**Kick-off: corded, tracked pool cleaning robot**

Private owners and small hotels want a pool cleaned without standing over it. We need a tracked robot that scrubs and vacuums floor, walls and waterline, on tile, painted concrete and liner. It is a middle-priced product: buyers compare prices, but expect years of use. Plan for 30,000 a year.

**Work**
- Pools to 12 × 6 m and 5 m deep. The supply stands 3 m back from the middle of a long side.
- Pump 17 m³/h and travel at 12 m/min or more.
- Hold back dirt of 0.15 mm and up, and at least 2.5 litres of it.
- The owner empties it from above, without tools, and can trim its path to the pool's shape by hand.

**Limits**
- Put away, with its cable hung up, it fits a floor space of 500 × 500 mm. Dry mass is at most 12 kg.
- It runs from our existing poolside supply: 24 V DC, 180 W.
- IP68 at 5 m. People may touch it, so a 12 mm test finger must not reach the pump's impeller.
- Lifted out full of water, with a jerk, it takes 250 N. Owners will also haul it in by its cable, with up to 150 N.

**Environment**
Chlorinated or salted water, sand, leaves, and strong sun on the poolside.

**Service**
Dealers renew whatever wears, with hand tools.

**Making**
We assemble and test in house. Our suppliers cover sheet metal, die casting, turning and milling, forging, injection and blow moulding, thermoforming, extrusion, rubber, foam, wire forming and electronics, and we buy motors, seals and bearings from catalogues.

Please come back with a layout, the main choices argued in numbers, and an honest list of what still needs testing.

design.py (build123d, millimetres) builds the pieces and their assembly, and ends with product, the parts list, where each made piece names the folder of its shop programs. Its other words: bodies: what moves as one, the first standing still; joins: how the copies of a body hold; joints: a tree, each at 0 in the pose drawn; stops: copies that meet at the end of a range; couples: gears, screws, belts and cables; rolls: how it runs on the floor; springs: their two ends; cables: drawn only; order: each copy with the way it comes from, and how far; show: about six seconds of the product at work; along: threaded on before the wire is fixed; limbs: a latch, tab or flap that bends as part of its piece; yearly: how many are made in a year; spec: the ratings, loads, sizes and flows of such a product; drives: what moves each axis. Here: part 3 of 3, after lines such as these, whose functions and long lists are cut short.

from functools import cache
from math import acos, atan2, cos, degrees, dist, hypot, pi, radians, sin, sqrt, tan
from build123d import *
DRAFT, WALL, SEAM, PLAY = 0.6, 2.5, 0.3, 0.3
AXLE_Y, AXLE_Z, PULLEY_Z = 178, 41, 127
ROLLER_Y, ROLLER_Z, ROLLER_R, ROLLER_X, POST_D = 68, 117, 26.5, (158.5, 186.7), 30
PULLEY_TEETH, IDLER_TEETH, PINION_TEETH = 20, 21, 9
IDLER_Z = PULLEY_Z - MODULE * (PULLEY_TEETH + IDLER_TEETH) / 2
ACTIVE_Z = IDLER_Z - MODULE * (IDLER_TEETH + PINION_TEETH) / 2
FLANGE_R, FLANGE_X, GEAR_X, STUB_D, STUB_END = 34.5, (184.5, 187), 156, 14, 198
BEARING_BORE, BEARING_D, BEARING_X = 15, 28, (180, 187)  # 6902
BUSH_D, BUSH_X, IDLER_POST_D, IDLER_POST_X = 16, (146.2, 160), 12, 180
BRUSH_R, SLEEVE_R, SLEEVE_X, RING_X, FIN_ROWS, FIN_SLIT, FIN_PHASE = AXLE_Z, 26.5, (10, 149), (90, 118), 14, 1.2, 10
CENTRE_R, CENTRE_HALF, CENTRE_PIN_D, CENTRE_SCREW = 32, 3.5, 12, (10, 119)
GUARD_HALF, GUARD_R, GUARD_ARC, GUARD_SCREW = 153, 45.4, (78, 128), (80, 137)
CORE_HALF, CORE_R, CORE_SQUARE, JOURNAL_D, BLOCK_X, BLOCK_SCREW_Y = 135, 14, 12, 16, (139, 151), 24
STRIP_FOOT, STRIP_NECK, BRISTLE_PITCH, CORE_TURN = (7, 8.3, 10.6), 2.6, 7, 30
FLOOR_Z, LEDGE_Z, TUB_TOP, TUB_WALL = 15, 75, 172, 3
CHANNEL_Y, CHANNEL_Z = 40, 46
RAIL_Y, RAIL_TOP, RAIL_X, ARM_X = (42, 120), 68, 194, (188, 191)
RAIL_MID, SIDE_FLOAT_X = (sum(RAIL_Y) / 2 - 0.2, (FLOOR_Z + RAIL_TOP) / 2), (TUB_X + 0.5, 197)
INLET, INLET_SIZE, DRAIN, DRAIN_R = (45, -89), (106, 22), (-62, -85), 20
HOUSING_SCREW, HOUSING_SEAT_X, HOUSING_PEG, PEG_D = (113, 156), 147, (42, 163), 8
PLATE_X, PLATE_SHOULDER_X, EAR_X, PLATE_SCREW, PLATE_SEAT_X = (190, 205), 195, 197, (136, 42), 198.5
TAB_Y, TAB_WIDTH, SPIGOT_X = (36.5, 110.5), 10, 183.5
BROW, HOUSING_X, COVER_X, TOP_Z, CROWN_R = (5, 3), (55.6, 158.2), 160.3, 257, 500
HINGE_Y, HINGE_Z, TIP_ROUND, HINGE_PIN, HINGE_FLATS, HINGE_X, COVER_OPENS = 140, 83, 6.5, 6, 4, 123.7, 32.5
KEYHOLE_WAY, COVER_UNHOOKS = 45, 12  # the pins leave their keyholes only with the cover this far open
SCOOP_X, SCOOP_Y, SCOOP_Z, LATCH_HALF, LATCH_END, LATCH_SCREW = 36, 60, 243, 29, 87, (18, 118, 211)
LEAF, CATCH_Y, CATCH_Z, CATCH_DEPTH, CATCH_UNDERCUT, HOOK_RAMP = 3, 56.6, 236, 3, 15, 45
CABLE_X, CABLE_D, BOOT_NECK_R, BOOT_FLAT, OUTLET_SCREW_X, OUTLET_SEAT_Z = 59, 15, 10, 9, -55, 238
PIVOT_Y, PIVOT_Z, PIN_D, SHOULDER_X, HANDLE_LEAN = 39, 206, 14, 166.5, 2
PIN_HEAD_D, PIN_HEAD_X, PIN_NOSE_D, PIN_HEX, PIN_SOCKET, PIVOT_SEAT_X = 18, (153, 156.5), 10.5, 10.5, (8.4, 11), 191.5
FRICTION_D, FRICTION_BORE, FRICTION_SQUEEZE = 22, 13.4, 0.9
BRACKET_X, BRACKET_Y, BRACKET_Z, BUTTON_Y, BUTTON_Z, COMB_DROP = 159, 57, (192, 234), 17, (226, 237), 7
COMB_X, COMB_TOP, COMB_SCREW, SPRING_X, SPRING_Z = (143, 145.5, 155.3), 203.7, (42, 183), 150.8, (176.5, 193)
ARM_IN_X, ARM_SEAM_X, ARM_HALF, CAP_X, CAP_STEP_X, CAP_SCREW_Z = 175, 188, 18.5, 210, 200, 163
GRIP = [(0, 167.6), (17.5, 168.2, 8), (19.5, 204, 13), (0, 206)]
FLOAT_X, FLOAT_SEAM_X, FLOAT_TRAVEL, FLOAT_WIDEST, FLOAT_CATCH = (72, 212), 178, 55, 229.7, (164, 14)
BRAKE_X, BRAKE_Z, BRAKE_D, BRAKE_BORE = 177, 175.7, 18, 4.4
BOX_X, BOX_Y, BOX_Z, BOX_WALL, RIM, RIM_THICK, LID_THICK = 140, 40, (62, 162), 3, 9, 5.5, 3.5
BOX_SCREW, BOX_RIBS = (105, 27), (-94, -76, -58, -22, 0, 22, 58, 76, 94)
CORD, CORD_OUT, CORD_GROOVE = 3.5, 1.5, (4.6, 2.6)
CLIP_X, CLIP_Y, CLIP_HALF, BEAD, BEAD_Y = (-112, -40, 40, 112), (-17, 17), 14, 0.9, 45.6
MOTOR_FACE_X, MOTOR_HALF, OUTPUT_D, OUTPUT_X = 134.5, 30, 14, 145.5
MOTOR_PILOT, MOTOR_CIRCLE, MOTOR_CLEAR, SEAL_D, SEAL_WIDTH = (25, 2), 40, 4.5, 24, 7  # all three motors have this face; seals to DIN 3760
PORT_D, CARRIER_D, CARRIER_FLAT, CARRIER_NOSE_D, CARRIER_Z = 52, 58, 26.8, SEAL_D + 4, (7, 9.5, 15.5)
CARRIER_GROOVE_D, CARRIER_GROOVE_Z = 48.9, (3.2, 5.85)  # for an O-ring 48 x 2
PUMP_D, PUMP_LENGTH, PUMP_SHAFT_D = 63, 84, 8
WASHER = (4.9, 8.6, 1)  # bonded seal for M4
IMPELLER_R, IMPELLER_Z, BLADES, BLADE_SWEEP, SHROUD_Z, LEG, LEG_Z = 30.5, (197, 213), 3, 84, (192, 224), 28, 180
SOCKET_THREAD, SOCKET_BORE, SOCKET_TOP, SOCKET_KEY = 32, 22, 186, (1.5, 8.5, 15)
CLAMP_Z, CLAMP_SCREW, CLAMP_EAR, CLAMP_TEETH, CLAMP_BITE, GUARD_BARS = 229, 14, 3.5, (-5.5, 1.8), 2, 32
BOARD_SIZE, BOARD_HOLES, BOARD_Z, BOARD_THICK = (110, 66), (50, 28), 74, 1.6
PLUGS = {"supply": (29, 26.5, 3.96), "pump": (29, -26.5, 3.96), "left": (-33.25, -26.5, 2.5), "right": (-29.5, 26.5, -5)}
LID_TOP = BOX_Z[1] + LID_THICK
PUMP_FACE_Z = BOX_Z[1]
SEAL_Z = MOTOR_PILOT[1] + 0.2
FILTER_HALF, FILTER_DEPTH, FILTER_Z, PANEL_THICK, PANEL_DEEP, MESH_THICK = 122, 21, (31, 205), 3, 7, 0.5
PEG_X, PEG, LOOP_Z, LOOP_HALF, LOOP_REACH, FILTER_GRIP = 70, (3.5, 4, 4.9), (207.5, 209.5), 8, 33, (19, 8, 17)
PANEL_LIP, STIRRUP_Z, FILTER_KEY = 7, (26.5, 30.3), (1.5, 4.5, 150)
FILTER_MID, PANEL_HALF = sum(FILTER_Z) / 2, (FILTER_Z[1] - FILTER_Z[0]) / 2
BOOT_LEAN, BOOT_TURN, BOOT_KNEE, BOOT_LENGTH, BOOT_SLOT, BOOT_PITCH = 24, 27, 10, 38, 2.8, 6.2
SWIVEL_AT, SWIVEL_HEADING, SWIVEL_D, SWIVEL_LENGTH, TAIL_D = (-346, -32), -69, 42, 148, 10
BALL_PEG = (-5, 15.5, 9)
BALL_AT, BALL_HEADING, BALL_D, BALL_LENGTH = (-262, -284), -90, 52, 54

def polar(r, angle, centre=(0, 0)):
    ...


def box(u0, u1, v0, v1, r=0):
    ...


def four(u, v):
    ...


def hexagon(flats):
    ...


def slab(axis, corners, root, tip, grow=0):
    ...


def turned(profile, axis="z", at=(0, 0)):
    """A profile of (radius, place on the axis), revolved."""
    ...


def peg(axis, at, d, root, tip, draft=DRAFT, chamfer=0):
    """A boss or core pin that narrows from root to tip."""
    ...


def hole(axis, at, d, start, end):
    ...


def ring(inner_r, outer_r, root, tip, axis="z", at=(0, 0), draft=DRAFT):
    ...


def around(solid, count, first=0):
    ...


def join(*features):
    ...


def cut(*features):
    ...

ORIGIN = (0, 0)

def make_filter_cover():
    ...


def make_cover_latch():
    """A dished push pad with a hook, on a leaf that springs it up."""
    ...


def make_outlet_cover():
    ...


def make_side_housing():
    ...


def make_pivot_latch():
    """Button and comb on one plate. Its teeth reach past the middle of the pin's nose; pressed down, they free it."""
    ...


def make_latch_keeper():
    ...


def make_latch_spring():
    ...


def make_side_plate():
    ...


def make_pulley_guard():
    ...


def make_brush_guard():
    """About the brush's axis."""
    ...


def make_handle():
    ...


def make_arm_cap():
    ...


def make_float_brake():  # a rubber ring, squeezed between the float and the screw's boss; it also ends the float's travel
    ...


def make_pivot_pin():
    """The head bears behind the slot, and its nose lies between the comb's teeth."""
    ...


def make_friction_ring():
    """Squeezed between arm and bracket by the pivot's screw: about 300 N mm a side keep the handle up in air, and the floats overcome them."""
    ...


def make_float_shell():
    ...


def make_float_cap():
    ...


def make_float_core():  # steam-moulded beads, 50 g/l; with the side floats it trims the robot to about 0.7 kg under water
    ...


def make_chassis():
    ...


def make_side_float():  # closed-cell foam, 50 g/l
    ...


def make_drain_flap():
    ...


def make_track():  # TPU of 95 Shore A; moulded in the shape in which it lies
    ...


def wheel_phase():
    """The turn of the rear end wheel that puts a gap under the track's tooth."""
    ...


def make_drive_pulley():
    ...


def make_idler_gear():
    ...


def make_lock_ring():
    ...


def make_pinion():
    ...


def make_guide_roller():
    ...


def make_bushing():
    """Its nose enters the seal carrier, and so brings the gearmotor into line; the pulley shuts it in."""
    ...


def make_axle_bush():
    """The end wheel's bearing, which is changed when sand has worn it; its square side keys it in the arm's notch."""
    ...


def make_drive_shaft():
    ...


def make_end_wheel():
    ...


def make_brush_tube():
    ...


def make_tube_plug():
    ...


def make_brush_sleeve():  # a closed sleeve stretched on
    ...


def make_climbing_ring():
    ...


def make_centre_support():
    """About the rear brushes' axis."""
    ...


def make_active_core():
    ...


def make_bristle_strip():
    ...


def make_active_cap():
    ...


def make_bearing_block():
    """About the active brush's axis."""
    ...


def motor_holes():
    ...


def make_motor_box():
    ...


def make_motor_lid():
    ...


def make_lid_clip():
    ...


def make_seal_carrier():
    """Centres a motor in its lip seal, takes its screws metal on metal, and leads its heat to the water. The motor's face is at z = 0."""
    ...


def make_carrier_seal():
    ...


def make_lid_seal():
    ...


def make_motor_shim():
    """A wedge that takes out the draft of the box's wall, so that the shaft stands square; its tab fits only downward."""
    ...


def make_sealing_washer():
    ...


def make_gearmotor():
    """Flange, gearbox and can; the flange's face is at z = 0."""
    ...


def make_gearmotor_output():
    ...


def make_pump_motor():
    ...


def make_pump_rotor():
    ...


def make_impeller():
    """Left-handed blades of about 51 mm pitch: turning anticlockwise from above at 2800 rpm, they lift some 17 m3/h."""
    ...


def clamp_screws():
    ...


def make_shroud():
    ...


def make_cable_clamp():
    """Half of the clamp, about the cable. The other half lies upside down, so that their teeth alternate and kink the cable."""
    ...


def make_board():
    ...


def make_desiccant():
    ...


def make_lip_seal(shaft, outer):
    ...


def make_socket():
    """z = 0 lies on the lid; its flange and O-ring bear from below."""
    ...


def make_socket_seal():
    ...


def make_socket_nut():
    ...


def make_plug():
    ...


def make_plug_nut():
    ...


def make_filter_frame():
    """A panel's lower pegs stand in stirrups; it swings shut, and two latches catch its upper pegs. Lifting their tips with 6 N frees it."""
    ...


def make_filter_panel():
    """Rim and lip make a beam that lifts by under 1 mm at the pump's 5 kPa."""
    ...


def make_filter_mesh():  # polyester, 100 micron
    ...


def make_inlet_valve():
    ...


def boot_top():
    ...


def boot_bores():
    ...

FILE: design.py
@cache
def make_cable_boot():
    """z = 0 lies on the housing; it leans toward +y as the cable bends it."""
    neck = BOOT_NECK_R + 0.05
    key = slab("z", [(-BOOT_FLAT, -neck), (neck, -neck, neck - 0.5), (neck, neck, neck - 0.5), (-BOOT_FLAT, neck)], -3, 0).rotate(Axis.Z, -BOOT_TURN)
    row = lambda z, turn: around(slab("y", box(1.5, 20, z, z + BOOT_SLOT), -20, 20), 2, turn)
    slots = [*row(4, 0), *[slot.moved(boot_top()) for k in range(5) for slot in row(4.2 + BOOT_PITCH * k, 90 + 90 * k)]]
    with BuildPart() as boot:
        join(turned([(0, -5), (13.2, -5), (13.8, -3), (0, -3)]), key, turned([(0, 0), (15.5, 0), (15.5, 2), (14.5, 3), (12.3, 3.5), (12, BOOT_KNEE + 1), (10.5, BOOT_KNEE + 5.5), (0, BOOT_KNEE + 5.5)]))
        join(turned([(0, -0.5), (12.6, -0.5), (13, 1), (12.6, 14), (10.8, BOOT_LENGTH - 1), (10, BOOT_LENGTH), (0, BOOT_LENGTH)]).moved(boot_top()))
        cut(*boot_bores(), *slots)
    return boot.part


@cache
def make_swivel_body():
    r = SWIVEL_D / 2
    with BuildPart() as swivel:
        join(turned([(0, -22), (TAIL_D / 2 + 1, -22), (8, -8), (r - 6, -4), (r - 1, 0), (r, 3), (r, 20), (r - 2, 22), (r - 2.5, 70), (r - 4.5, 118), (r - 6.5, 122), (0, 122)]))
        cut(hole("z", ORIGIN, 16.1, 60, 122), hole("z", ORIGIN, 22.2, 70, 80))
    return swivel.part


@cache
def make_swivel_rotor():
    with BuildPart() as rotor:
        join(turned([(0, 60.2), (8, 60.2), (8, 70.1), (11, 70.1), (11, 79.9), (8, 79.9), (8, 122.3), (12.5, 122.3), (12, 135), (8.5, 137), (8, SWIVEL_LENGTH), (0, SWIVEL_LENGTH)]))
        join(slab("z", hexagon(21), 135, SWIVEL_LENGTH - 2))
    return rotor.part


def ball_seam():
    """All that lies beyond a half's stepped seam."""
    return slab("x", box(-60, 60, -60, 0), -60, 3).fuse(slab("x", [(-60, 20), (60, -20), (60, -60), (-60, -60)], 3, 60))


@cache
def make_ball_half():
    """Half of the cable's float; the cable runs along x."""
    end, bore, (x, y, d) = BALL_LENGTH / 2, CABLE_D / 2 - 0.2, BALL_PEG
    with BuildPart() as half:
        with BuildSketch():
            with BuildLine():
                ThreePointArc((-end, bore + 3), (0, BALL_D / 2), (end, bore + 3))
                Polyline((end, bore + 3), (end, bore), (-end, bore), (-end, bore + 3))
            make_face()
        revolve(axis=Axis.X)
        cut(ball_seam(), peg("z", (x, -y), d, 0, 9.5, 1))
        join(peg("z", (x, y), d + 1, 0, -9, 1, 0.8))
    return half.part


# ---------------------------------------------------------------- standard parts
@cache
def make_screw(d, length, tapping=True):
    """A pan head with a cross recess."""
    r, high = (0.95 * d, 0.83 * d) if tapping else (d, 0.78 * d)
    tip = [(0.1 * d, -length), (d / 2, 0.8 * d - length)] if tapping else [(0.39 * d, -length), (d / 2, 0.12 * d - length)]
    with BuildPart() as screw:
        join(turned([(0, -length), *tip, (d / 2, 0), (r, 0), (r, high * 0.5), (r * 0.9, high * 0.8), (r * 0.62, high), (0, high)]))
        cut(*around(slab("y", [(-0.5 * d, high + 0.1), (-0.15 * d, high * 0.35), (0.15 * d, high * 0.35), (0.5 * d, high + 0.1)], -0.1 * d, 0.1 * d), 4)[:2])
    return screw.part


@cache
def make_bearing_ring(bore, outer):
    with BuildPart() as race:
        join(ring(bore / 2, outer / 2, 0, BEARING_X[1] - BEARING_X[0], draft=0))
    return race.part


# ---------------------------------------------------------------- places
SIDES = (1, -1)  # right (+x), left; what stands on the left or at the front is the same piece, half a turn about z
CORNERS = [(side, end) for side in SIDES for end in (-1, 1)]
HANDLE = Pos(0, PIVOT_Y, PIVOT_Z) * Rot(HANDLE_LEAN, 0, 0)
BOOT = Pos(CABLE_X, 0, TOP_Z - CABLE_X**2 / (2 * CROWN_R) + 0.1) * Rot(0, degrees(CABLE_X / CROWN_R), 0)
SWIVEL = Location(Plane((*SWIVEL_AT, SWIVEL_D / 2), x_dir=(0, 0, 1), z_dir=(*polar(1, SWIVEL_HEADING), 0)))
BALL = Pos(*BALL_AT, BALL_D / 2) * Rot(0, 0, BALL_HEADING)


def half_turn(side):
    return Rot(0, 0, 90 - 90 * side)


def axle(side, y, z, turn=0, x=0):
    return half_turn(side) * Pos(x, y, z) * Plane.YZ.location * Rot(0, 0, turn)


def drive(side, x=0):
    return axle(side, 0, PULLEY_Z, 180 / PULLEY_TEETH, x)


def brush(side, end):
    return axle(side, end * AXLE_Y, AXLE_Z, end * wheel_phase())


def seated(at, head):
    return Location(Plane(at, z_dir=head))


def filter_place(side):
    return half_turn(side) * Pos(0, INLET[1], 0)


def panel_place(side, face):
    return filter_place(side) * Location(Plane((0, face * FILTER_DEPTH, FILTER_MID), x_dir=(1, 0, 0), z_dir=(0, face, 0)))


def clip_places():
    sides = [half_turn(s) * Pos(x, 0, 0) for s in SIDES for x in CLIP_X]
    return sides + [half_turn(s) * Pos(BOX_X - BOX_Y, y, 0) * Rot(0, 0, -90) for s in SIDES for y in CLIP_Y]


UP, DOWN, OUT, IN = (0, 0, 1), (0, 0, -1), (1, 0, 0), (-1, 0, 0)

if __name__ == "__main__":
    large, medium, small = make_screw(4.2, 13), make_screw(3.5, 13), make_screw(2.9, 9.5)
    faces = [*[axle(s, 0, PULLEY_Z, x=MOTOR_FACE_X) for s in SIDES], Pos(0, 0, PUMP_FACE_Z)]
    seats = [face * Pos(*at, CARRIER_Z[1]) for face in faces for at in motor_holes()]
    assembly = Compound(children=[
        Pos(0, 0, 0) * make_chassis(),  # Chassis-1
        *[half_turn(s) * make_side_housing() for s in SIDES],  # Side housing
        Pos(0, 0, 0) * make_outlet_cover(),  # Outlet cover-1
        *[half_turn(-s) * make_filter_cover() for s in SIDES],  # Filter cover
        *[half_turn(-s) * make_cover_latch() for s in SIDES],  # Cover latch
        *[half_turn(s) * make_side_plate() for s in SIDES],  # Side plate
        *[half_turn(s) * make_pulley_guard() for s in SIDES],  # Pulley guard
        *[half_turn(-s) * Pos(0, AXLE_Y, AXLE_Z) * make_brush_guard() for s in SIDES],  # Brush guard
        *[half_turn(s) * make_pivot_latch() for s in SIDES],  # Pivot latch
        *[half_turn(s) * make_latch_keeper() for s in SIDES],  # Latch keeper
        *[half_turn(s) * Pos(SPRING_X, 0, SPRING_Z[0]) * make_latch_spring() for s in SIDES],  # Latch spring
        HANDLE * make_handle(),  # Handle-1
        *[HANDLE * half_turn(s) * make_arm_cap() for s in SIDES],  # Arm cap
        *[HANDLE * axle(s, 0, 0) * make_pivot_pin() for s in SIDES],  # Pivot pin
        *[HANDLE * axle(s, 0, 0, x=BRACKET_X - FRICTION_SQUEEZE / 2) * make_friction_ring() for s in SIDES],  # Friction ring
        *[HANDLE * axle(s, 0, BRAKE_Z, x=BRAKE_X) * make_float_brake() for s in SIDES],  # Float brake
        *[HANDLE * half_turn(s) * make_float_shell() for s in SIDES],  # Float shell
        *[HANDLE * half_turn(s) * make_float_cap() for s in SIDES],  # Float cap
        *[HANDLE * half_turn(s) * make_float_core() for s in SIDES],  # Float core
        *[axle(s, 0, 0) * make_track() for s in SIDES],  # Track
        *[drive(s) * make_drive_pulley() for s in SIDES],  # Drive pulley
        *[drive(s) * make_drive_shaft() for s in SIDES],  # Drive shaft
        *[axle(s, 0, PULLEY_Z) * make_bushing() for s in SIDES],  # Bushing
        *[drive(s, BEARING_X[0]) * make_bearing_ring(19.7, BEARING_D) for s in SIDES],  # Bearing outer ring
        *[drive(s, BEARING_X[0]) * make_bearing_ring(BEARING_BORE, 19.2) for s in SIDES],  # Bearing inner ring
        *[axle(s, e * ROLLER_Y, ROLLER_Z) * make_guide_roller() for s, e in CORNERS],  # Guide roller
        *[axle(s, e * RAIL_MID[0], RAIL_MID[1], x=SIDE_FLOAT_X[0]) * make_side_float() for s, e in CORNERS],  # Side float
        *[brush(s, e) * make_end_wheel() for s, e in CORNERS],  # End wheel
        *[axle(s, e * AXLE_Y, AXLE_Z, 90 - 90 * e) * make_axle_bush() for s, e in CORNERS],  # Axle bush
        *[brush(s, e) * make_brush_tube() for s, e in CORNERS],  # Brush tube
        *[brush(s, e) * make_tube_plug() for s, e in CORNERS],  # Tube plug
        *[axle(s, e * AXLE_Y, AXLE_Z, -FIN_PHASE) * make_brush_sleeve() for s, e in CORNERS],  # Brush sleeve
        *[brush(s, e) * make_climbing_ring() for s, e in CORNERS],  # Climbing ring
        *[half_turn(-s) * Pos(0, AXLE_Y, AXLE_Z) * make_centre_support() for s in SIDES],  # Centre support
        axle(1, 0, IDLER_Z, 90) * make_idler_gear(),  # Idler gear-1
        axle(1, 0, IDLER_Z, x=IDLER_POST_X) * make_lock_ring(),  # Lock ring-1
        axle(1, 0, ACTIVE_Z, 90) * make_pinion(),  # Pinion-1
        axle(1, 0, ACTIVE_Z, CORE_TURN) * make_active_core(),  # Active core-1
        *[axle(1, 0, ACTIVE_Z, CORE_TURN + 90 * k) * make_bristle_strip() for k in range(4)],  # Bristle strip
        *[axle(s, 0, ACTIVE_Z, s * CORE_TURN) * make_active_cap() for s in SIDES],  # Active cap
        *[half_turn(s) * Pos(0, 0, ACTIVE_Z) * make_bearing_block() for s in SIDES],  # Bearing block
        *[half_turn(s) * Pos(*DRAIN, FLOOR_Z) * make_drain_flap() for s in SIDES],  # Drain flap
        Pos(0, 0, 0) * make_motor_box(),  # Motor box-1
        Pos(0, 0, 0) * make_motor_lid(),  # Motor lid-1
        Pos(0, 0, BOX_Z[1] - CORD_GROOVE[1] / 2) * make_lid_seal(),  # Lid seal-1
        *[place * make_lid_clip() for place in clip_places()],  # Lid clip
        *[face * make_seal_carrier() for face in faces],  # Seal carrier
        *[face * Pos(0, 0, sum(CARRIER_GROOVE_Z) / 2) * make_carrier_seal() for face in faces],  # Carrier seal
        *[axle(s, 0, PULLEY_Z, x=MOTOR_FACE_X) * make_gearmotor() for s in SIDES],  # Gearmotor
        *[drive(s, MOTOR_FACE_X) * make_gearmotor_output() for s in SIDES],  # Gearmotor output
        *[axle(s, 0, PULLEY_Z, x=MOTOR_FACE_X) * make_motor_shim() for s in SIDES],  # Motor shim
        *[drive(s, MOTOR_FACE_X + SEAL_Z) * make_lip_seal(OUTPUT_D, SEAL_D) for s in SIDES],  # Drive seal
        Pos(0, 0, PUMP_FACE_Z) * make_pump_motor(),  # Pump motor-1
        Pos(0, 0, PUMP_FACE_Z) * make_pump_rotor(),  # Pump rotor-1
        Pos(0, 0, PUMP_FACE_Z + SEAL_Z) * make_lip_seal(PUMP_SHAFT_D, SEAL_D),  # Pump seal-1
        Pos(0, 0, 0) * make_impeller(),  # Impeller-1
        Pos(0, 0, 0) * make_shroud(),  # Shroud-1
        *[Pos(CABLE_X, 0, CLAMP_Z) * Rot(turn, 0, 0) * make_cable_clamp() for turn in (0, 180)],  # Cable clamp
        Pos(0, 0, BOARD_Z) * make_board(),  # Control board-1
        Pos(-89, 0, BOX_Z[0] + BOX_WALL) * make_desiccant(),  # Desiccant-1
        Pos(CABLE_X, 0, LID_TOP) * make_socket(),  # Socket-1
        Pos(CABLE_X, 0, BOX_Z[1] - 0.775) * make_socket_seal(),  # Socket seal-1
        Pos(CABLE_X, 0, LID_TOP) * make_socket_nut(),  # Socket nut-1
        Pos(CABLE_X, 0, LID_TOP) * make_plug(),  # Plug-1
        Pos(CABLE_X, 0, SOCKET_TOP) * Rot(0, 0, 30) * make_plug_nut(),  # Plug nut-1
        *[filter_place(s) * make_filter_frame() for s in SIDES],  # Filter frame
        *[filter_place(s) * make_inlet_valve() for s in SIDES],  # Inlet valve
        *[panel_place(s, face) * make_filter_panel() for s, face in CORNERS],  # Filter panel
        *[panel_place(s, face) * make_filter_mesh() for s, face in CORNERS],  # Filter mesh
        BOOT * Rot(0, 0, BOOT_TURN) * make_cable_boot(),  # Cable boot-1
        SWIVEL * make_swivel_body(),  # Swivel body-1
        SWIVEL * make_swivel_rotor(),  # Swivel rotor-1
        *[BALL * Rot(35 + turn, 0, 0) * make_ball_half() for turn in (0, 180)],  # Cable float half
        *[half_turn(s) * seated((x + WALL, e * y, z), OUT) * large for s, e in CORNERS for x, y, z in ((SPIGOT_X, ROLLER_Y, ROLLER_Z), (PLATE_SEAT_X, *PLATE_SCREW))],  # Plate screw
        *[half_turn(s) * seated((HOUSING_SEAT_X + WALL, e * HOUSING_SCREW[0], HOUSING_SCREW[1]), OUT) * large for s, e in CORNERS],  # Housing screw
        *[HANDLE * half_turn(s) * seated((ARM_SEAM_X + WALL, 0, CAP_SCREW_Z), OUT) * large for s in SIDES],  # Cap screw
        *[HANDLE * half_turn(s) * seated((PIVOT_SEAT_X, 0, 0), OUT) * make_screw(4.2, 45) for s in SIDES],  # Pivot screw
        *[seated((*at, CHANNEL_Z), DOWN) * large for at in four(*BOX_SCREW)],  # Unit screw
        seated((IDLER_POST_X + WALL, 0, IDLER_Z), OUT) * large,  # Idler screw-1
        *[half_turn(-s) * seated((e * LATCH_SCREW[0], LATCH_SCREW[1] - LEAF, LATCH_SCREW[2]), (0, -1, 0)) * medium for s, e in CORNERS],  # Latch screw
        *[seated((*at, FLOOR_Z - 3), DOWN) * medium for at in four(*CENTRE_SCREW)],  # Support screw
        *[seated((*at, CHANNEL_Z - 3), DOWN) * medium for at in four(sum(BLOCK_X) / 2, BLOCK_SCREW_Y)],  # Block screw
        *[seated((*at, LEDGE_Z + WALL), UP) * medium for at in four(*GUARD_SCREW)],  # Guard screw
        *[seated((*at, LEG_Z + 4), UP) * medium for at in four(LEG, LEG)],  # Shroud screw
        seated((OUTLET_SCREW_X, 0, OUTLET_SEAT_Z + WALL), UP) * medium,  # Outlet screw-1
        *[seated((x, CLAMP_EAR, z), (0, 1, 0)) * make_screw(3.5, 16) for x, z in clamp_screws()],  # Clamp screw
        *[half_turn(s) * seated((COMB_X[0] - PLAY - WALL, e * COMB_SCREW[0], COMB_SCREW[1]), IN) * small for s, e in CORNERS],  # Keeper screw
        *[seated((*at, BOARD_Z + BOARD_THICK), UP) * small for at in four(*BOARD_HOLES)],  # Board screw
        *[seat * make_sealing_washer() for seat in seats],  # Sealing washer
        *[seat * Pos(0, 0, WASHER[2]) * make_screw(4, 16, False) for seat in seats[:8]],  # Gearmotor screw
        *[seat * Pos(0, 0, WASHER[2]) * make_screw(4, 16, False) for seat in seats[8:]],  # Pump screw
        Pos(0, 0, IMPELLER_Z[1] + 1) * make_screw(3, 10, False),  # Impeller screw-1
    ])


# ---------------------------------------------------------------- the product
def copies(name, first, last=None):
    return [f"{name}-{k}" for k in range(first, (last or first) + 1)]


def numbered(k, *names):
    return [f"{name}-{k}" for name in names]


def put(what, way=UP, travel=60, **more):
    return {"put": [what] if isinstance(what, str) else what, "from": list(way), "travel": travel, **more}


def hinge(name, at, axis=OUT, on="frame", **more):
    return {"name": name, "type": "hinge", "on": on, "moves": name, "at": list(at), "axis": list(axis), **more}


def slide(name, at, axis, travel, on="frame", **more):
    return {"name": name, "type": "slide", "on": on, "moves": name, "at": list(at), "axis": list(axis), "range": [0, travel], **more}


def tapped(d, pitch, holes, depth, top=0):
    return [{"male": False, "d": d, "pitch": pitch, "from": [*at, top], "to": [*at, top - depth]} for at in holes]


def lead(colour, *stations, d=2):
    return {"d": d, "finish": f"{colour} plastic", "through": [["frame", list(at), list(way)] for at, way in stations]}


def leads(plug, *stations, apart=(0, 2.2, 0)):
    """The red and the black lead from a unit to its plug on the board."""
    x, y, step = PLUGS[plug]
    ends = [(x + k * step, y, BOARD_Z + BOARD_THICK + 11) for k in (0, 1)]
    return [lead(colour, *[(tuple(Vector(at) + Vector(apart) * k), way) for at, way in stations], (ends[k], DOWN)) for k, colour in enumerate(("red", "black"))]


def on_place(place, *at):
    return list((place * Pos(*at)).position)


def way_of(place, *way):
    return list((place * Pos(*way)).position - place.position)


GREY, BLUE, WHITE, CREAM, BLACK = "#7d8e9c plastic", "#5a82e0 plastic", "#eeeeea plastic", "#e6dfc3 plastic", "#1c1c1e plastic"
POM, RUBBER, STEEL = "acetal (POM)", "rubber NBR", "stainless steel 316"
MADE = {
    "Chassis": ("ABS", "#56626c plastic"), "Side housing": ("ASA", GREY), "Outlet cover": ("ASA", GREY), "Filter cover": ("ASA", BLUE), "Cover latch": (POM, "#b7c2c8 plastic"),
    "Side plate": ("ASA", GREY), "Pulley guard": ("PC", "clear"), "Brush guard": ("PC", "clear"), "Pivot latch": (POM, "#8d9ca8 plastic"), "Latch keeper": (POM, GREY),
    "Latch spring": ("stainless spring steel 301", "stainless steel"), "Handle": ("ASA", GREY), "Arm cap": ("ASA", GREY), "Pivot pin": (POM, GREY), "Float brake": ("rubber EPDM", "black rubber"),
    "Float shell": ("ASA", BLUE), "Float cap": ("ASA", BLUE), "Float core": ("foam", "white foam"), "Track": ("TPU", "#b4b39c rubber"), "Drive pulley": (POM, WHITE),
    "Drive shaft": (STEEL, "stainless steel"), "Bushing": (POM, WHITE), "Guide roller": (POM, WHITE), "Side float": ("foam", "white foam"), "End wheel": (POM, WHITE),
    "Brush tube": ("ABS", WHITE), "Tube plug": ("PP", WHITE), "Brush sleeve": ("TPE", "#aab0b8 rubber"), "Climbing ring": ("foam", "white foam"), "Centre support": (POM, WHITE),
    "Idler gear": (POM, CREAM), "Lock ring": (POM, WHITE), "Pinion": ("PBT-GF30", WHITE), "Active core": ("ABS", WHITE), "Bristle strip": ("TPE", "#b4b39c rubber"),
    "Active cap": ("PP", WHITE), "Bearing block": (POM, WHITE), "Drain flap": ("rubber EPDM", "black rubber"), "Motor box": ("PP-GF30", BLACK), "Motor lid": ("PP-GF30", BLACK),
    "Lid clip": (POM, WHITE), "Motor shim": ("PP-GF30", BLACK), "Impeller": ("PP-GF30", BLACK), "Shroud": ("ABS", CREAM),
    "Cable clamp": (POM, "#e3d21e plastic"), "Control board": ("FR4", "green paint"), "Filter frame": ("ABS", CREAM), "Inlet valve": ("rubber EPDM", "black rubber"),
    "Filter panel": ("PP-GF30", BLACK), "Filter mesh": ("fabric", "white fabric"), "Cable boot": ("TPE", "black rubber"), "Cable float half": ("foam", "#5a82e0 foam"),
    "Friction ring": ("rubber EPDM", "#7d8e9c rubber"), "Axle bush": ("HDPE", WHITE), "Seal carrier": ("brass CW617N", "brass"),
}
# The metric screws have a locking patch
SCREWS = {"TAPPING 4.2x13": "Plate Housing Cap Unit Idler", "TAPPING 4.2x45": "Pivot", "TAPPING 3.5x13": "Latch Support Block Guard Shroud Outlet", "TAPPING 3.5x16": "Clamp",
          "TAPPING 2.9x9.5": "Keeper Board", "ISO7045 M4x16": "Gearmotor Pump", "ISO7045 M3x10": "Impeller"}
GEARMOTOR, PUMP, SWIVEL_UNIT = "DC gear motor 24 V 30 W, 50:1, 70 rpm, 3 N m", "DC pump motor 63 mm, 24 V 90 W, 2800 rpm, on ball bearings, with thermal cut-out", "cable swivel with slip rings, 3 poles, 30 V 10 A, IP68"
BOUGHT = {
    "Gearmotor": {"bought": GEARMOTOR, "finish": "aluminium", "grams": 920, "threads": tapped(4, 0.7, motor_holes(), 9)},
    "Gearmotor output": {"bought": GEARMOTOR, "finish": "stainless steel", "material": STEEL, "grams": 31},
    "Pump motor": {"bought": PUMP, "finish": "blackened steel", "grams": 780, "threads": tapped(4, 0.7, motor_holes(), 9)},
    "Pump rotor": {"bought": PUMP, "finish": "stainless steel", "material": STEEL, "grams": 400, "threads": tapped(3, 0.5, [ORIGIN], 9, IMPELLER_Z[1] - 2 - PUMP_FACE_Z)},
    "Bearing outer ring": {"bought": "BEARING 6902", "finish": "stainless steel"},  # stainless, with a rubber seal on each side
    "Bearing inner ring": {"bought": "BEARING 6902", "finish": "stainless steel"},
    "Drive seal": {"bought": "twin-lip shaft seal 14 x 24 x 7 NBR", "finish": "black rubber", "material": RUBBER, "grams": 3},
    "Pump seal": {"bought": "twin-lip shaft seal 8 x 24 x 7 NBR", "finish": "black rubber", "material": RUBBER, "grams": 3},
    "Carrier seal": {"bought": "O-ring 48 x 2 NBR", "finish": "black rubber", "material": RUBBER, "grams": 0.6},
    "Sealing washer": {"bought": "bonded washer M4, 4.9 x 8.6 x 1, stainless with NBR lip", "finish": "stainless steel", "material": STEEL, "grams": 0.3},
    "Lid seal": {"bought": "O-ring 225 x 3.5 NBR, 50 Shore A", "finish": "black rubber", "material": RUBBER, "grams": 8},
    "Desiccant": {"bought": "silica gel bag 30 g", "finish": "#c9a36b paint", "material": "fabric", "grams": 30},
    "Socket": {"bought": "keyed, sealed panel socket M32 x 1.5, 3 gilt pins, 30 V 10 A", "finish": BLACK, "material": "PBT-GF30", "grams": 22,
               "threads": [{"male": True, "d": SOCKET_THREAD, "pitch": 1.5, "from": [0, 0, SOCKET_TOP - LID_TOP], "to": [0, 0, -3]}]},
    "Socket seal": {"bought": "O-ring 34 x 2 NBR", "finish": "black rubber", "material": RUBBER, "grams": 0.4},
    "Socket nut": {"bought": "gland lock nut M32 x 1.5", "finish": BLACK, "material": "PA6", "grams": 5, "threads": tapped(SOCKET_THREAD, 1.5, [ORIGIN], 7, 7)},
    "Plug": {"bought": "keyed, sealed cable plug with O-ring, 3 poles, 30 V 10 A", "finish": "black rubber", "material": "TPU", "grams": 18},
    "Plug nut": {"bought": "cable gland cap nut M32 x 1.5", "finish": CREAM, "material": "PA6", "grams": 12, "threads": tapped(SOCKET_THREAD, 1.5, [ORIGIN], 13, 3)},
    "Swivel body": {"bought": SWIVEL_UNIT, "finish": WHITE, "material": POM, "grams": 120},
    "Swivel rotor": {"bought": SWIVEL_UNIT, "finish": WHITE, "material": POM, "grams": 35},
    **{f"{use} screw": {"bought": size, "finish": "stainless steel", "material": STEEL} for size, uses in SCREWS.items() for use in uses.split()},
}
pieces = {**{name: {"folder": name.lower().replace(" ", "_"), "material": material, "finish": finish} for name, (material, finish) in MADE.items()}, **BOUGHT}

HANDS, ENDS = [(1, 1, "right"), (2, -1, "left")], [(1, -1, "front"), (2, 1, "rear")]
WHEELS = [(k, s, s * e, f"{'right' if s > 0 else 'left'} {'rear' if s * e > 0 else 'front'}") for k, (s, e) in enumerate(CORNERS, 1)]
BRUSH_PIECES = ("Brush tube", "Brush sleeve", "Climbing ring", "Tube plug", "End wheel")

bodies = {
    "frame": ["Chassis-1"],
    **{f"{hand} drive": numbered(k, "Drive pulley", "Drive shaft", "Gearmotor output", "Bearing outer ring") for k, _, hand in HANDS},
    **{f"{name} brush": numbered(k, *BRUSH_PIECES) for k, _, _, name in WHEELS},
    **{f"{name} roller": numbered(k, "Guide roller") for k, _, _, name in WHEELS},
    "idler": ["Idler gear-1"],
    "active brush": ["Active core-1", "Pinion-1", *copies("Active cap", 1, 2), *copies("Bristle strip", 1, 4)],
    "impeller": numbered(1, "Impeller", "Pump rotor", "Impeller screw"),
    "handle": ["Handle-1", *[copy for k in (1, 2) for copy in numbered(k, "Arm cap", "Pivot pin", "Friction ring", "Float brake", "Cap screw", "Pivot screw")]],
    **{f"{hand} float": numbered(k, "Float shell", "Float cap", "Float core") for k, _, hand in HANDS},
    **{f"{hand} latch": numbered(k, "Pivot latch") for k, _, hand in HANDS},
    **{f"{end} cover": [*numbered(k, "Filter cover", "Cover latch"), *copies("Latch screw", 2 * k - 1, 2 * k)] for k, _, end in ENDS},
    **{f"{end} filter": [*numbered(k, "Filter frame", "Inlet valve"), *copies("Filter panel", 2 * k - 1, 2 * k), *copies("Filter mesh", 2 * k - 1, 2 * k)] for k, _, end in ENDS},
    "swivel": ["Swivel rotor-1"],
}

# The pressed bearings, wheels, plugs, caps and pinion are also shut in endwise, and those that drive are keyed; the fit only centres them.
joins = [
    *[[f"{a}-{k}", f"{b}-{k}", how] for k in (1, 2) for a, b, how in (
        ("Bearing outer ring", "Drive pulley", "press"), ("Bearing inner ring", "Side plate", "press"), ("Float cap", "Float shell", "snap"), ("Float core", "Float shell", "press"),
        ("Float brake", "Arm cap", "press"), ("Friction ring", "Pivot pin", "press"), ("Drive seal", "Seal carrier", "press"), ("Inlet valve", "Filter frame", "snap"))],
    *[[f"{a}-{k}", f"{b}-1", how] for k in (1, 2) for a, b, how in (("Bushing", "Chassis", "press"), ("Drain flap", "Chassis", "snap"), ("Active cap", "Active core", "press"))],
    *[[f"{a}-{k}", f"{b}-{k}", how] for k in range(1, 5) for a, b, how in (
        ("End wheel", "Brush tube", "press"), ("Tube plug", "Brush tube", "press"), ("Brush sleeve", "Brush tube", "press"), ("Climbing ring", "Brush sleeve", "press"), ("Filter panel", "Filter mesh", "overmould"))],
    *[[f"Filter panel-{k}", f"Filter frame-{(k + 1) // 2}", "snap"] for k in range(1, 5)],
    *[[copy, "Motor lid-1", "snap"] for copy in copies("Lid clip", 1, 12)],
    ["Pinion-1", "Active cap-1", "press"], ["Pump seal-1", "Seal carrier-3", "press"], ["Desiccant-1", "Motor box-1", "rests"],
    ["Cable float half-1", "Cable float half-2", "press"],
]

HANDLE_FOLDS, LATCH_BENDS, FILTER_LIFT, PANEL_SWINGS = (-110.3, 76), 4.3, 112, 12
joints = [
    *[hinge(f"{hand} drive", (s * GEAR_X, 0, PULLEY_Z)) for _, s, hand in HANDS],
    *[hinge(f"{name} brush", (s * ARM_X[0], e * AXLE_Y, AXLE_Z)) for _, s, e, name in WHEELS],
    *[hinge(f"{name} roller", (s * sum(ROLLER_X) / 2, e * ROLLER_Y, ROLLER_Z)) for _, s, e, name in WHEELS],
    hinge("idler", (GEAR_X + 10, 0, IDLER_Z)),
    hinge("active brush", (0, 0, ACTIVE_Z)),
    hinge("impeller", (0, 0, PUMP_FACE_Z), UP),
    *[slide(f"{hand} latch", (s * SPRING_X, 0, PIVOT_Z), DOWN, COMB_DROP) for _, s, hand in HANDS],
    # Each pin is latched by itself, so with its arms twisted the handle also stands diagonally; the joint slides both pins together
    {"name": "handle", "type": "turn-slide", "on": "frame", "moves": "handle", "at": [0, PIVOT_Y, PIVOT_Z], "axis": [0, -1, 0], "about": [1, 0, 0],
     "range": {"slide": [0, 2 * PIVOT_Y], "turn": list(HANDLE_FOLDS)}, "after": {"right latch": COMB_DROP, "left latch": COMB_DROP}, "holds_by": ["Friction ring-1", "Side housing-1"]},
    *[slide(f"{hand} float", (s * FLOAT_SEAM_X, PIVOT_Y, PIVOT_Z + FLOAT_WIDEST), (s, 0, 0), FLOAT_TRAVEL, "handle", holds_by=numbered(k, "Float brake", "Float shell")) for k, s, hand in HANDS],
    *[hinge(f"{end} cover", (0, e * HINGE_Y, HINGE_Z), (-e, 0, 0), range=[0, COVER_OPENS], after={f"{end} catch": LATCH_BENDS}) for _, e, end in ENDS],
    *[slide(f"{end} filter", (0, -e * INLET[1], FILTER_Z[0]), UP, FILTER_LIFT, comes_out=True, holds_by="hand", after={f"{end} catch": LATCH_BENDS, f"{end} cover": COVER_OPENS, "handle.turn": 15 * e}) for _, e, end in ENDS],
    hinge("swivel", on_place(SWIVEL, 0, 0, 100), way_of(SWIVEL, 0, 0, 1)),
]


def carrier_steps(k, seal, way):
    back = [-v for v in way]
    return [{"group": f"carrier {k}", "steps": [{"put": [f"Seal carrier-{k}"]}, put(seal, back, 20), put(f"Carrier seal-{k}", back, 20)]}, put(f"@carrier {k}", way, 20)]


motor_unit = [
    {"put": ["Motor box-1"]}, put("Control board-1", travel=100), put(copies("Board screw", 1, 4), travel=100), put("Desiccant-1", travel=110),
    *[step for k, s, hand in HANDS for step in (
        *carrier_steps(k, f"Drive seal-{k}", (s, 0, 0)), {"put": [f"Motor shim-{k}"], "path": [[-12 * s, 0, 0], [0, 0, 80]]},
        {"put": numbered(k, "Gearmotor", "Gearmotor output"), "path": [[-18 * s, 0, 0], [0, 0, 80]]}, *[put(copies(name, 4 * k - 3, 4 * k), (s, 0, 0), 20) for name in ("Sealing washer", "Gearmotor screw")])],
    put("Lid seal-1", travel=10),
    {"group": "lid", "steps": [{"put": ["Motor lid-1"]}, *carrier_steps(3, "Pump seal-1", UP), {"group": "socket", "steps": [{"put": ["Socket-1"]}, put("Socket seal-1", travel=30)]},
                               put("@socket", DOWN, 30), put("Socket nut-1", travel=30), put(["Pump motor-1", "Pump rotor-1"], DOWN), put(copies("Sealing washer", 9, 12)), put(copies("Pump screw", 1, 4))]},
    put("@lid", travel=100), put(copies("Lid clip", 1, 4), (0, 1, 0), 15), put(copies("Lid clip", 5, 8), (0, -1, 0), 15), put(copies("Lid clip", 9, 10), OUT, 15), put(copies("Lid clip", 11, 12), IN, 15),
    put("Impeller-1"), put("Impeller screw-1"), put("Plug-1"), put("Plug nut-1"), put("Shroud-1"), put(copies("Shroud screw", 1, 4)),
    put("Cable clamp-2", travel=30), put("Cable clamp-1", travel=30), put(copies("Clamp screw", 1, 2), (0, 1, 0)),
]
active_brush = [
    {"put": ["Active core-1"]}, put(copies("Bristle strip", 1, 4), OUT, 280), *[put(f"{name}-{k}", (s, 0, 0), 30) for k, s, _ in HANDS for name in ("Active cap", "Bearing block")], put("Pinion-1", OUT, 30),
]

def half_brush(k, s, name):
    return {"group": f"{name} brush", "steps": [
        {"put": [f"Brush sleeve-{k}"]}, put(f"Climbing ring-{k}", (s, 0, 0), 65), put(f"Brush tube-{k}", (s, 0, 0), 150), put(f"Tube plug-{k}", (-s, 0, 0), 20), put(f"End wheel-{k}", (s, 0, 0), 25),
        put(f"Axle bush-{k}", (s, 0, 0), 20)]}


def cover_steps(k, e, end):
    way = polar(12, KEYHOLE_WAY)
    return [
        {"group": f"{end} cover", "steps": [{"put": [f"Filter cover-{k}"]}, put(f"Cover latch-{k}", (0, -e, 0), 90), put(copies("Latch screw", 2 * k - 1, 2 * k), (0, -e, 0), 90)]},
        {"put": [f"@{end} cover"], "turn": {"at": [0, e * HINGE_Y, HINGE_Z], "axis": [-e, 0, 0], "angle": COVER_UNHOOKS}, "path": [[0, e * way[0], way[1]], [0, e * 150, 60]]}]


order = [
    *motor_unit, put("Chassis-1", DOWN, 140), put(copies("Drain flap", 1, 2), DOWN, 15),
    *[put(f"{name}-{k}", (s, 0, 0), 70) for k, s, _ in HANDS for name in ("Bushing", "Drive shaft")], put(copies("Unit screw", 1, 4), DOWN),
    {"group": "active brush", "steps": active_brush}, put("@active brush", DOWN), put(copies("Block screw", 1, 4), DOWN),
    *[step for n, e, end in ENDS for step in (
        {"group": f"{end} roller", "steps": [{"put": [f"Centre support-{n}"]}, *[s2 for k, s, at, name in WHEELS if at == e for s2 in (half_brush(k, s, name), put(f"@{name} brush", (s, 0, 0), 25))]]},
        put(f"@{end} roller", (0, e, 0), 90))],
    put(copies("Support screw", 1, 4), DOWN, 30), *[{"put": [f"Brush guard-{k}"], "path": [[0, 0, 1], [0, 60 * e, 60]]} for k, e, _ in ENDS], put(copies("Guard screw", 1, 4), travel=120),
    put("Outlet cover-1"), put("Outlet screw-1"), put("Cable boot-1", way_of(BOOT, 1, 0, 0), 40),
    *[step for k, s, hand in HANDS for step in (
        {"group": f"{hand} housing", "steps": [
            {"put": [f"Side housing-{k}"]}, put(f"Pivot pin-{k}", (-s, 0, 0), 110), put(f"Friction ring-{k}", (s, 0, 0), 20), {"put": [f"Pivot latch-{k}"], "path": [[0, 0, -COMB_DROP + 0.2], [-110 * s, 0, 0]]},
            put(f"Latch spring-{k}", (-s, 0, 0), 110), put(f"Latch keeper-{k}", (-s, 0, 0), 110), put(copies("Keeper screw", 2 * k - 1, 2 * k), (-s, 0, 0), 110)]},
        put(f"@{hand} housing", (s, 0, 0), 150), put(copies("Housing screw", 2 * k - 1, 2 * k), (s, 0, 0), 30))],
    put("Idler gear-1", OUT), put("Lock ring-1", OUT), put("Idler screw-1", OUT),
    *[step for k, s, hand in HANDS for step in (
        put(f"Drive pulley-{k}", (s, 0, 0)), put(numbered(k, "Bearing outer ring", "Bearing inner ring"), (s, 0, 0)), {"put": [f"Track-{k}"], "in_place": "wound"},
        put(copies("Guide roller", 2 * k - 1, 2 * k), (s, 0, 0)), put(copies("Side float", 2 * k - 1, 2 * k), (s, 0, 0)), put(f"Pulley guard-{k}", (s, 0, 0)), put(f"Side plate-{k}", (s, 0, 0)),
        put(copies("Plate screw", 4 * k - 3, 4 * k), (s, 0, 0)))],
    {"group": "handle", "steps": [{"put": ["Handle-1"]}, *[step for k, s, hand in HANDS for step in (
        {"group": f"{hand} float", "steps": [{"put": [f"Float shell-{k}"]}, put(f"Float core-{k}", (s, 0, 0), 105), put(f"Float cap-{k}", (s, 0, 0), 50)]}, put(f"@{hand} float", (s, 0, 0), 130))]]},
    put("@handle", travel=130),
    *[step for k, s, hand in HANDS for step in (
        {"group": f"{hand} cap", "steps": [{"put": [f"Arm cap-{k}"]}, put(f"Float brake-{k}", (-s, 0, 0), 20)]}, put(f"@{hand} cap", (s, 0, 0), 50), put(numbered(k, "Cap screw", "Pivot screw"), (s, 0, 0), 50))],
    *[step for k, e, end in ENDS for step in (
        {"group": f"{end} filter", "steps": [{"put": [f"Filter frame-{k}"]}, put(f"Inlet valve-{k}", DOWN), *[step for n, face in ((2 * k - 1, e), (2 * k, -e)) for step in (
            {"group": f"panel {n}", "steps": [{"put": [f"Filter panel-{n}"]}, put(f"Filter mesh-{n}", (0, -face, 0), 20)]},
            {"put": [f"@panel {n}"], "turn": {"at": [0, -e * INLET[1] + face * (FILTER_DEPTH + PEG[1]), STIRRUP_Z[1]], "axis": [-face, 0, 0], "angle": PANEL_SWINGS}, "path": [[0, face * 2, 7], [0, face * 40, 0]]})]]},
        {"put": [f"@{end} filter"], "path": [[0, 0, FILTER_LIFT], [0, 200 * e, 0]]}, *cover_steps(k, e, end))],
    put(["Swivel body-1", "Swivel rotor-1"]), put("Cable float half-2"), put("Cable float half-1", way_of(BALL * Rot(35, 0, 0), 0, 0, 1), 40),
]

# One rail: 24 V DC, 7.5 A from the poolside supply, whose switch is the only stop. It comes by the floating cable, swivel, plug and socket (10 A each) to J1.
#   Pump motor, 4 A: fuse F1 (6.3 A), switch Q1 with its freewheel diode and shunt, by J2. Q1 ramps it up in 2 s or more, as U2 reads the shunt and holds it to 4 A from the rail.
#   Left and right gearmotor, 1.3 A each, 2.6 A at peak: fuse F2 (5 A), H-bridges U4 and U5, which limit at 1.7 or 2.75 A, as U2 sets them, on 2 W shunts, by J3 and J4. No brakes or encoders.
#   3.3 V, 20 mA from U1, behind F2: controller U2 and the gyroscope with tilt sensor U3, on the board.
# Running, that is 6.6 A, and 7.4 A with both drives at their limit of 1.7 A. A drive that reaches it is stalled: U2 turns the pump down to 1.9 A, only then sets both limits to 2.75 A (again 7.4 A in all), and backs off.
# It sets them back to 1.7 A before the pump speeds up.
# No two of the plugs are alike. The leads from the lid have a loop, so that they are plugged from above while the lid lies beside the box.
# The floating cable is 18 m long and limp, and the handle pushes it aside; its first metre is drawn as it lies
TOP_OF_BOOT = BOOT * Rot(0, 0, BOOT_TURN) * boot_top()
cables = [
    lead("#2f66b0", ((CABLE_X, 0, SOCKET_TOP + 18), UP), ((CABLE_X, 0, 240), UP), (on_place(TOP_OF_BOOT, 0, 0, BOOT_LENGTH), way_of(TOP_OF_BOOT, 0, 0, 1)), ((42, 50, 304), (-0.4, 0.8, -0.45)),
         ((-20, 140, 226), (-0.5, 0.55, -0.65)), ((-170, 262, 45), (-0.8, 0.15, -0.5)), ((-310, 220, 8), (-0.7, -0.7, 0)), ((-361, 135, 9), (-0.3, -1, 0)), d=CABLE_D),
    lead("#1c1c1e", ((-361, 135, 9), (-0.3, -1, 0)), ((-372, 90, 10), (-0.15, -1, 0.05)), d=CABLE_D + 1),
    lead("#1c1c1e", ((-372, 90, 10), (-0.15, -1, 0.05)), (on_place(SWIVEL, 0, 0, -22), way_of(SWIVEL, 0, 0, 1)), d=TAIL_D),
    lead("#1c1c1e", (on_place(SWIVEL, 0, 0, SWIVEL_LENGTH), way_of(SWIVEL, 0, 0, 1)), ((-272, -222, 22), (0.4, -1, 0.1)), d=TAIL_D),
    lead("#1c1c1e", ((-272, -222, 22), (0.4, -1, 0.1)), (on_place(BALL, -BALL_LENGTH / 2, 0, 0), way_of(BALL, 1, 0, 0)), d=CABLE_D + 1),
    lead("#2f66b0", (on_place(BALL, -BALL_LENGTH / 2, 0, 0), way_of(BALL, 1, 0, 0)), (on_place(BALL, BALL_LENGTH / 2, 0, 0), way_of(BALL, 1, 0, 0)), ((-297, -388, 8), (-0.4, -1, 0)), d=CABLE_D),
    *leads("supply", ((CABLE_X - 2.3, 3.9, BOX_Z[1] - 5), (0, 1, -0.1)), ((CABLE_X + 8, 27, 150), (1, 0.6, -0.2)), ((105, 30.5, 146), OUT), ((118, 30.5, 128), DOWN),
           ((105, 30.5, 110), IN), ((46, 28, 104), (-1, -0.1, -0.2)), apart=(2.2, 2.2, 0)),
    *leads("pump", ((PUMP_D / 2 - 0.5, 4, 92), OUT), ((105, 10, 93), OUT), ((118, -3, 93), (0, -1, 0)), ((105, -17, 94), IN), ((46, -25, 99), (-1, -0.1, 0)), apart=(0, 0, 2.2)),
    *leads("left", ((-45, -12, PULLEY_Z - 21), (0, -0.8, -1)), ((-39, -23, 98), (0.7, -0.5, -0.4)), apart=(2.2, 0, 0)),
    *leads("right", ((45, 12, PULLEY_Z - 21), (0, 0.4, -1)), ((42, 29, 96), (-0.7, 0.7, 0)), ((0, 34, 97), IN), ((-19, 31, 99), (-1, -0.3, 0)), apart=(0, 0, 2.2)),
]

product = {
    "name": "Tracked pool cleaning robot",
    "yearly": 30000,
    "pieces": pieces,
    "bodies": bodies,
    "joins": joins,
    "joints": joints,
    "limbs": [{"name": f"{end} catch", "of": f"Cover latch-{k}", "box": [[-30, 45, 222], [30, LATCH_SCREW[1] - 4, 250]], "at": [0, e * (LATCH_SCREW[1] - 5.5), 222], "axis": [e, 0, 0], "range": [0, LATCH_BENDS]} for k, e, end in ENDS],
    "stops": [
        *[{"joint": f"{hand} latch", "at": at, "between": numbered(k, "Pivot latch", "Side housing")} for k, _, hand in HANDS for at in (0, COMB_DROP)],
        *[{"joint": f"{hand} float", "at": at, "between": [f"Float shell-{k}", other]} for k, _, hand in HANDS for at, other in ((0, "Handle-1"), (FLOAT_TRAVEL, f"Float brake-{k}"))],
        *[{"joint": f"{end} cover", "at": at, "between": [f"Filter cover-{k}", other]} for k, _, end in ENDS for at, other in ((0, "Side housing-1"), (COVER_OPENS, f"Brush guard-{k}"))],
        *[{"joint": f"{end} filter", "at": 0, "between": [f"Filter frame-{k}", "Chassis-1"]} for k, _, end in ENDS],
        *[{"joint": "handle.slide", "at": at, "between": ["Pivot pin-1", "Side housing-1"]} for at in (0, 2 * PIVOT_Y)],
        *[{"joint": "handle.turn", "at": at, "between": ["Handle-1", f"Filter cover-{k}"]} for k, at in zip((2, 1), HANDLE_FOLDS)],
    ],
    "couples": [
        *[{"follows": f"{name} {what}", "drive": f"{name.split()[0]} drive", "between": [f"Drive pulley-{(k + 1) // 2}", f"{piece}-{k}"], "belt": f"Track-{(k + 1) // 2}", "crossed": what == "roller"}
          for k, _, _, name in WHEELS for what, piece in (("brush", "End wheel"), ("roller", "Guide roller"))],
        {"follows": "idler", "drive": "right drive", "ratio": -PULLEY_TEETH / IDLER_TEETH, "between": ["Idler gear-1", "Drive pulley-1"]},
        {"follows": "active brush", "drive": "idler", "ratio": -IDLER_TEETH / PINION_TEETH, "between": ["Pinion-1", "Idler gear-1"]},
    ],
    "springs": [{"copy": f"Latch spring-{k}", "from": ["frame", [s * SPRING_X, 0, SPRING_Z[0]]], "to": [f"{hand} latch", [s * SPRING_X, 0, SPRING_Z[1]]]} for k, s, hand in HANDS],
    "drives": [
        *[{"joint": f"{hand} drive", "by": numbered(k, "Gearmotor", "Gearmotor output"), "rated": 3, "peak": 6, "speed": 420} for k, _, hand in HANDS],
        {"joint": "impeller", "by": ["Pump motor-1", "Pump rotor-1"], "rated": 0.22, "peak": 0.5, "speed": 16800},
    ],
    # It runs on its tracks, whose lugs stand at the radius of these rings
    "rolls": {"along": [0, -1, 0], "wheels": [[f"{name} brush", f"Climbing ring-{k}"] for k, _, _, name in WHEELS], "driven_by": "right front brush"},
    "cables": cables,
    "order": order,
    "show": [
        {"move": {"right drive": 400, "left drive": 400, "impeller": 2880}, "seconds": 2, "steady": True},
        {"move": {"right drive": 0, "left drive": 0, "impeller": 5760, "right float": FLOAT_TRAVEL, "left float": FLOAT_TRAVEL}, "seconds": 2, "steady": True},
        {"move": {"front catch": LATCH_BENDS, "handle.turn": -15}, "seconds": 0.6},
        {"move": {"front cover": COVER_OPENS}, "seconds": 0.7},
        {"move": {"front filter": 60}, "seconds": 0.7},
    ],
    "spec": {"grams": 10000, "size": [None, None, 461], "volts": 24, "watts": 180, "ip": 68,
             # lifted from the pool full of water, with a jerk; hauled by its cable; and 5 m of water on the motor box, which presses from outside
             "loads": [{"on": "Handle-1", "newtons": 250, "way": list(UP), "at": on_place(HANDLE, 0, 0, GRIP[0][1])}, {"in": "Motor box-1", "bar": 0.5},
                       {"on": "Cable clamp-2", "newtons": 150, "way": list(UP)}]},
}
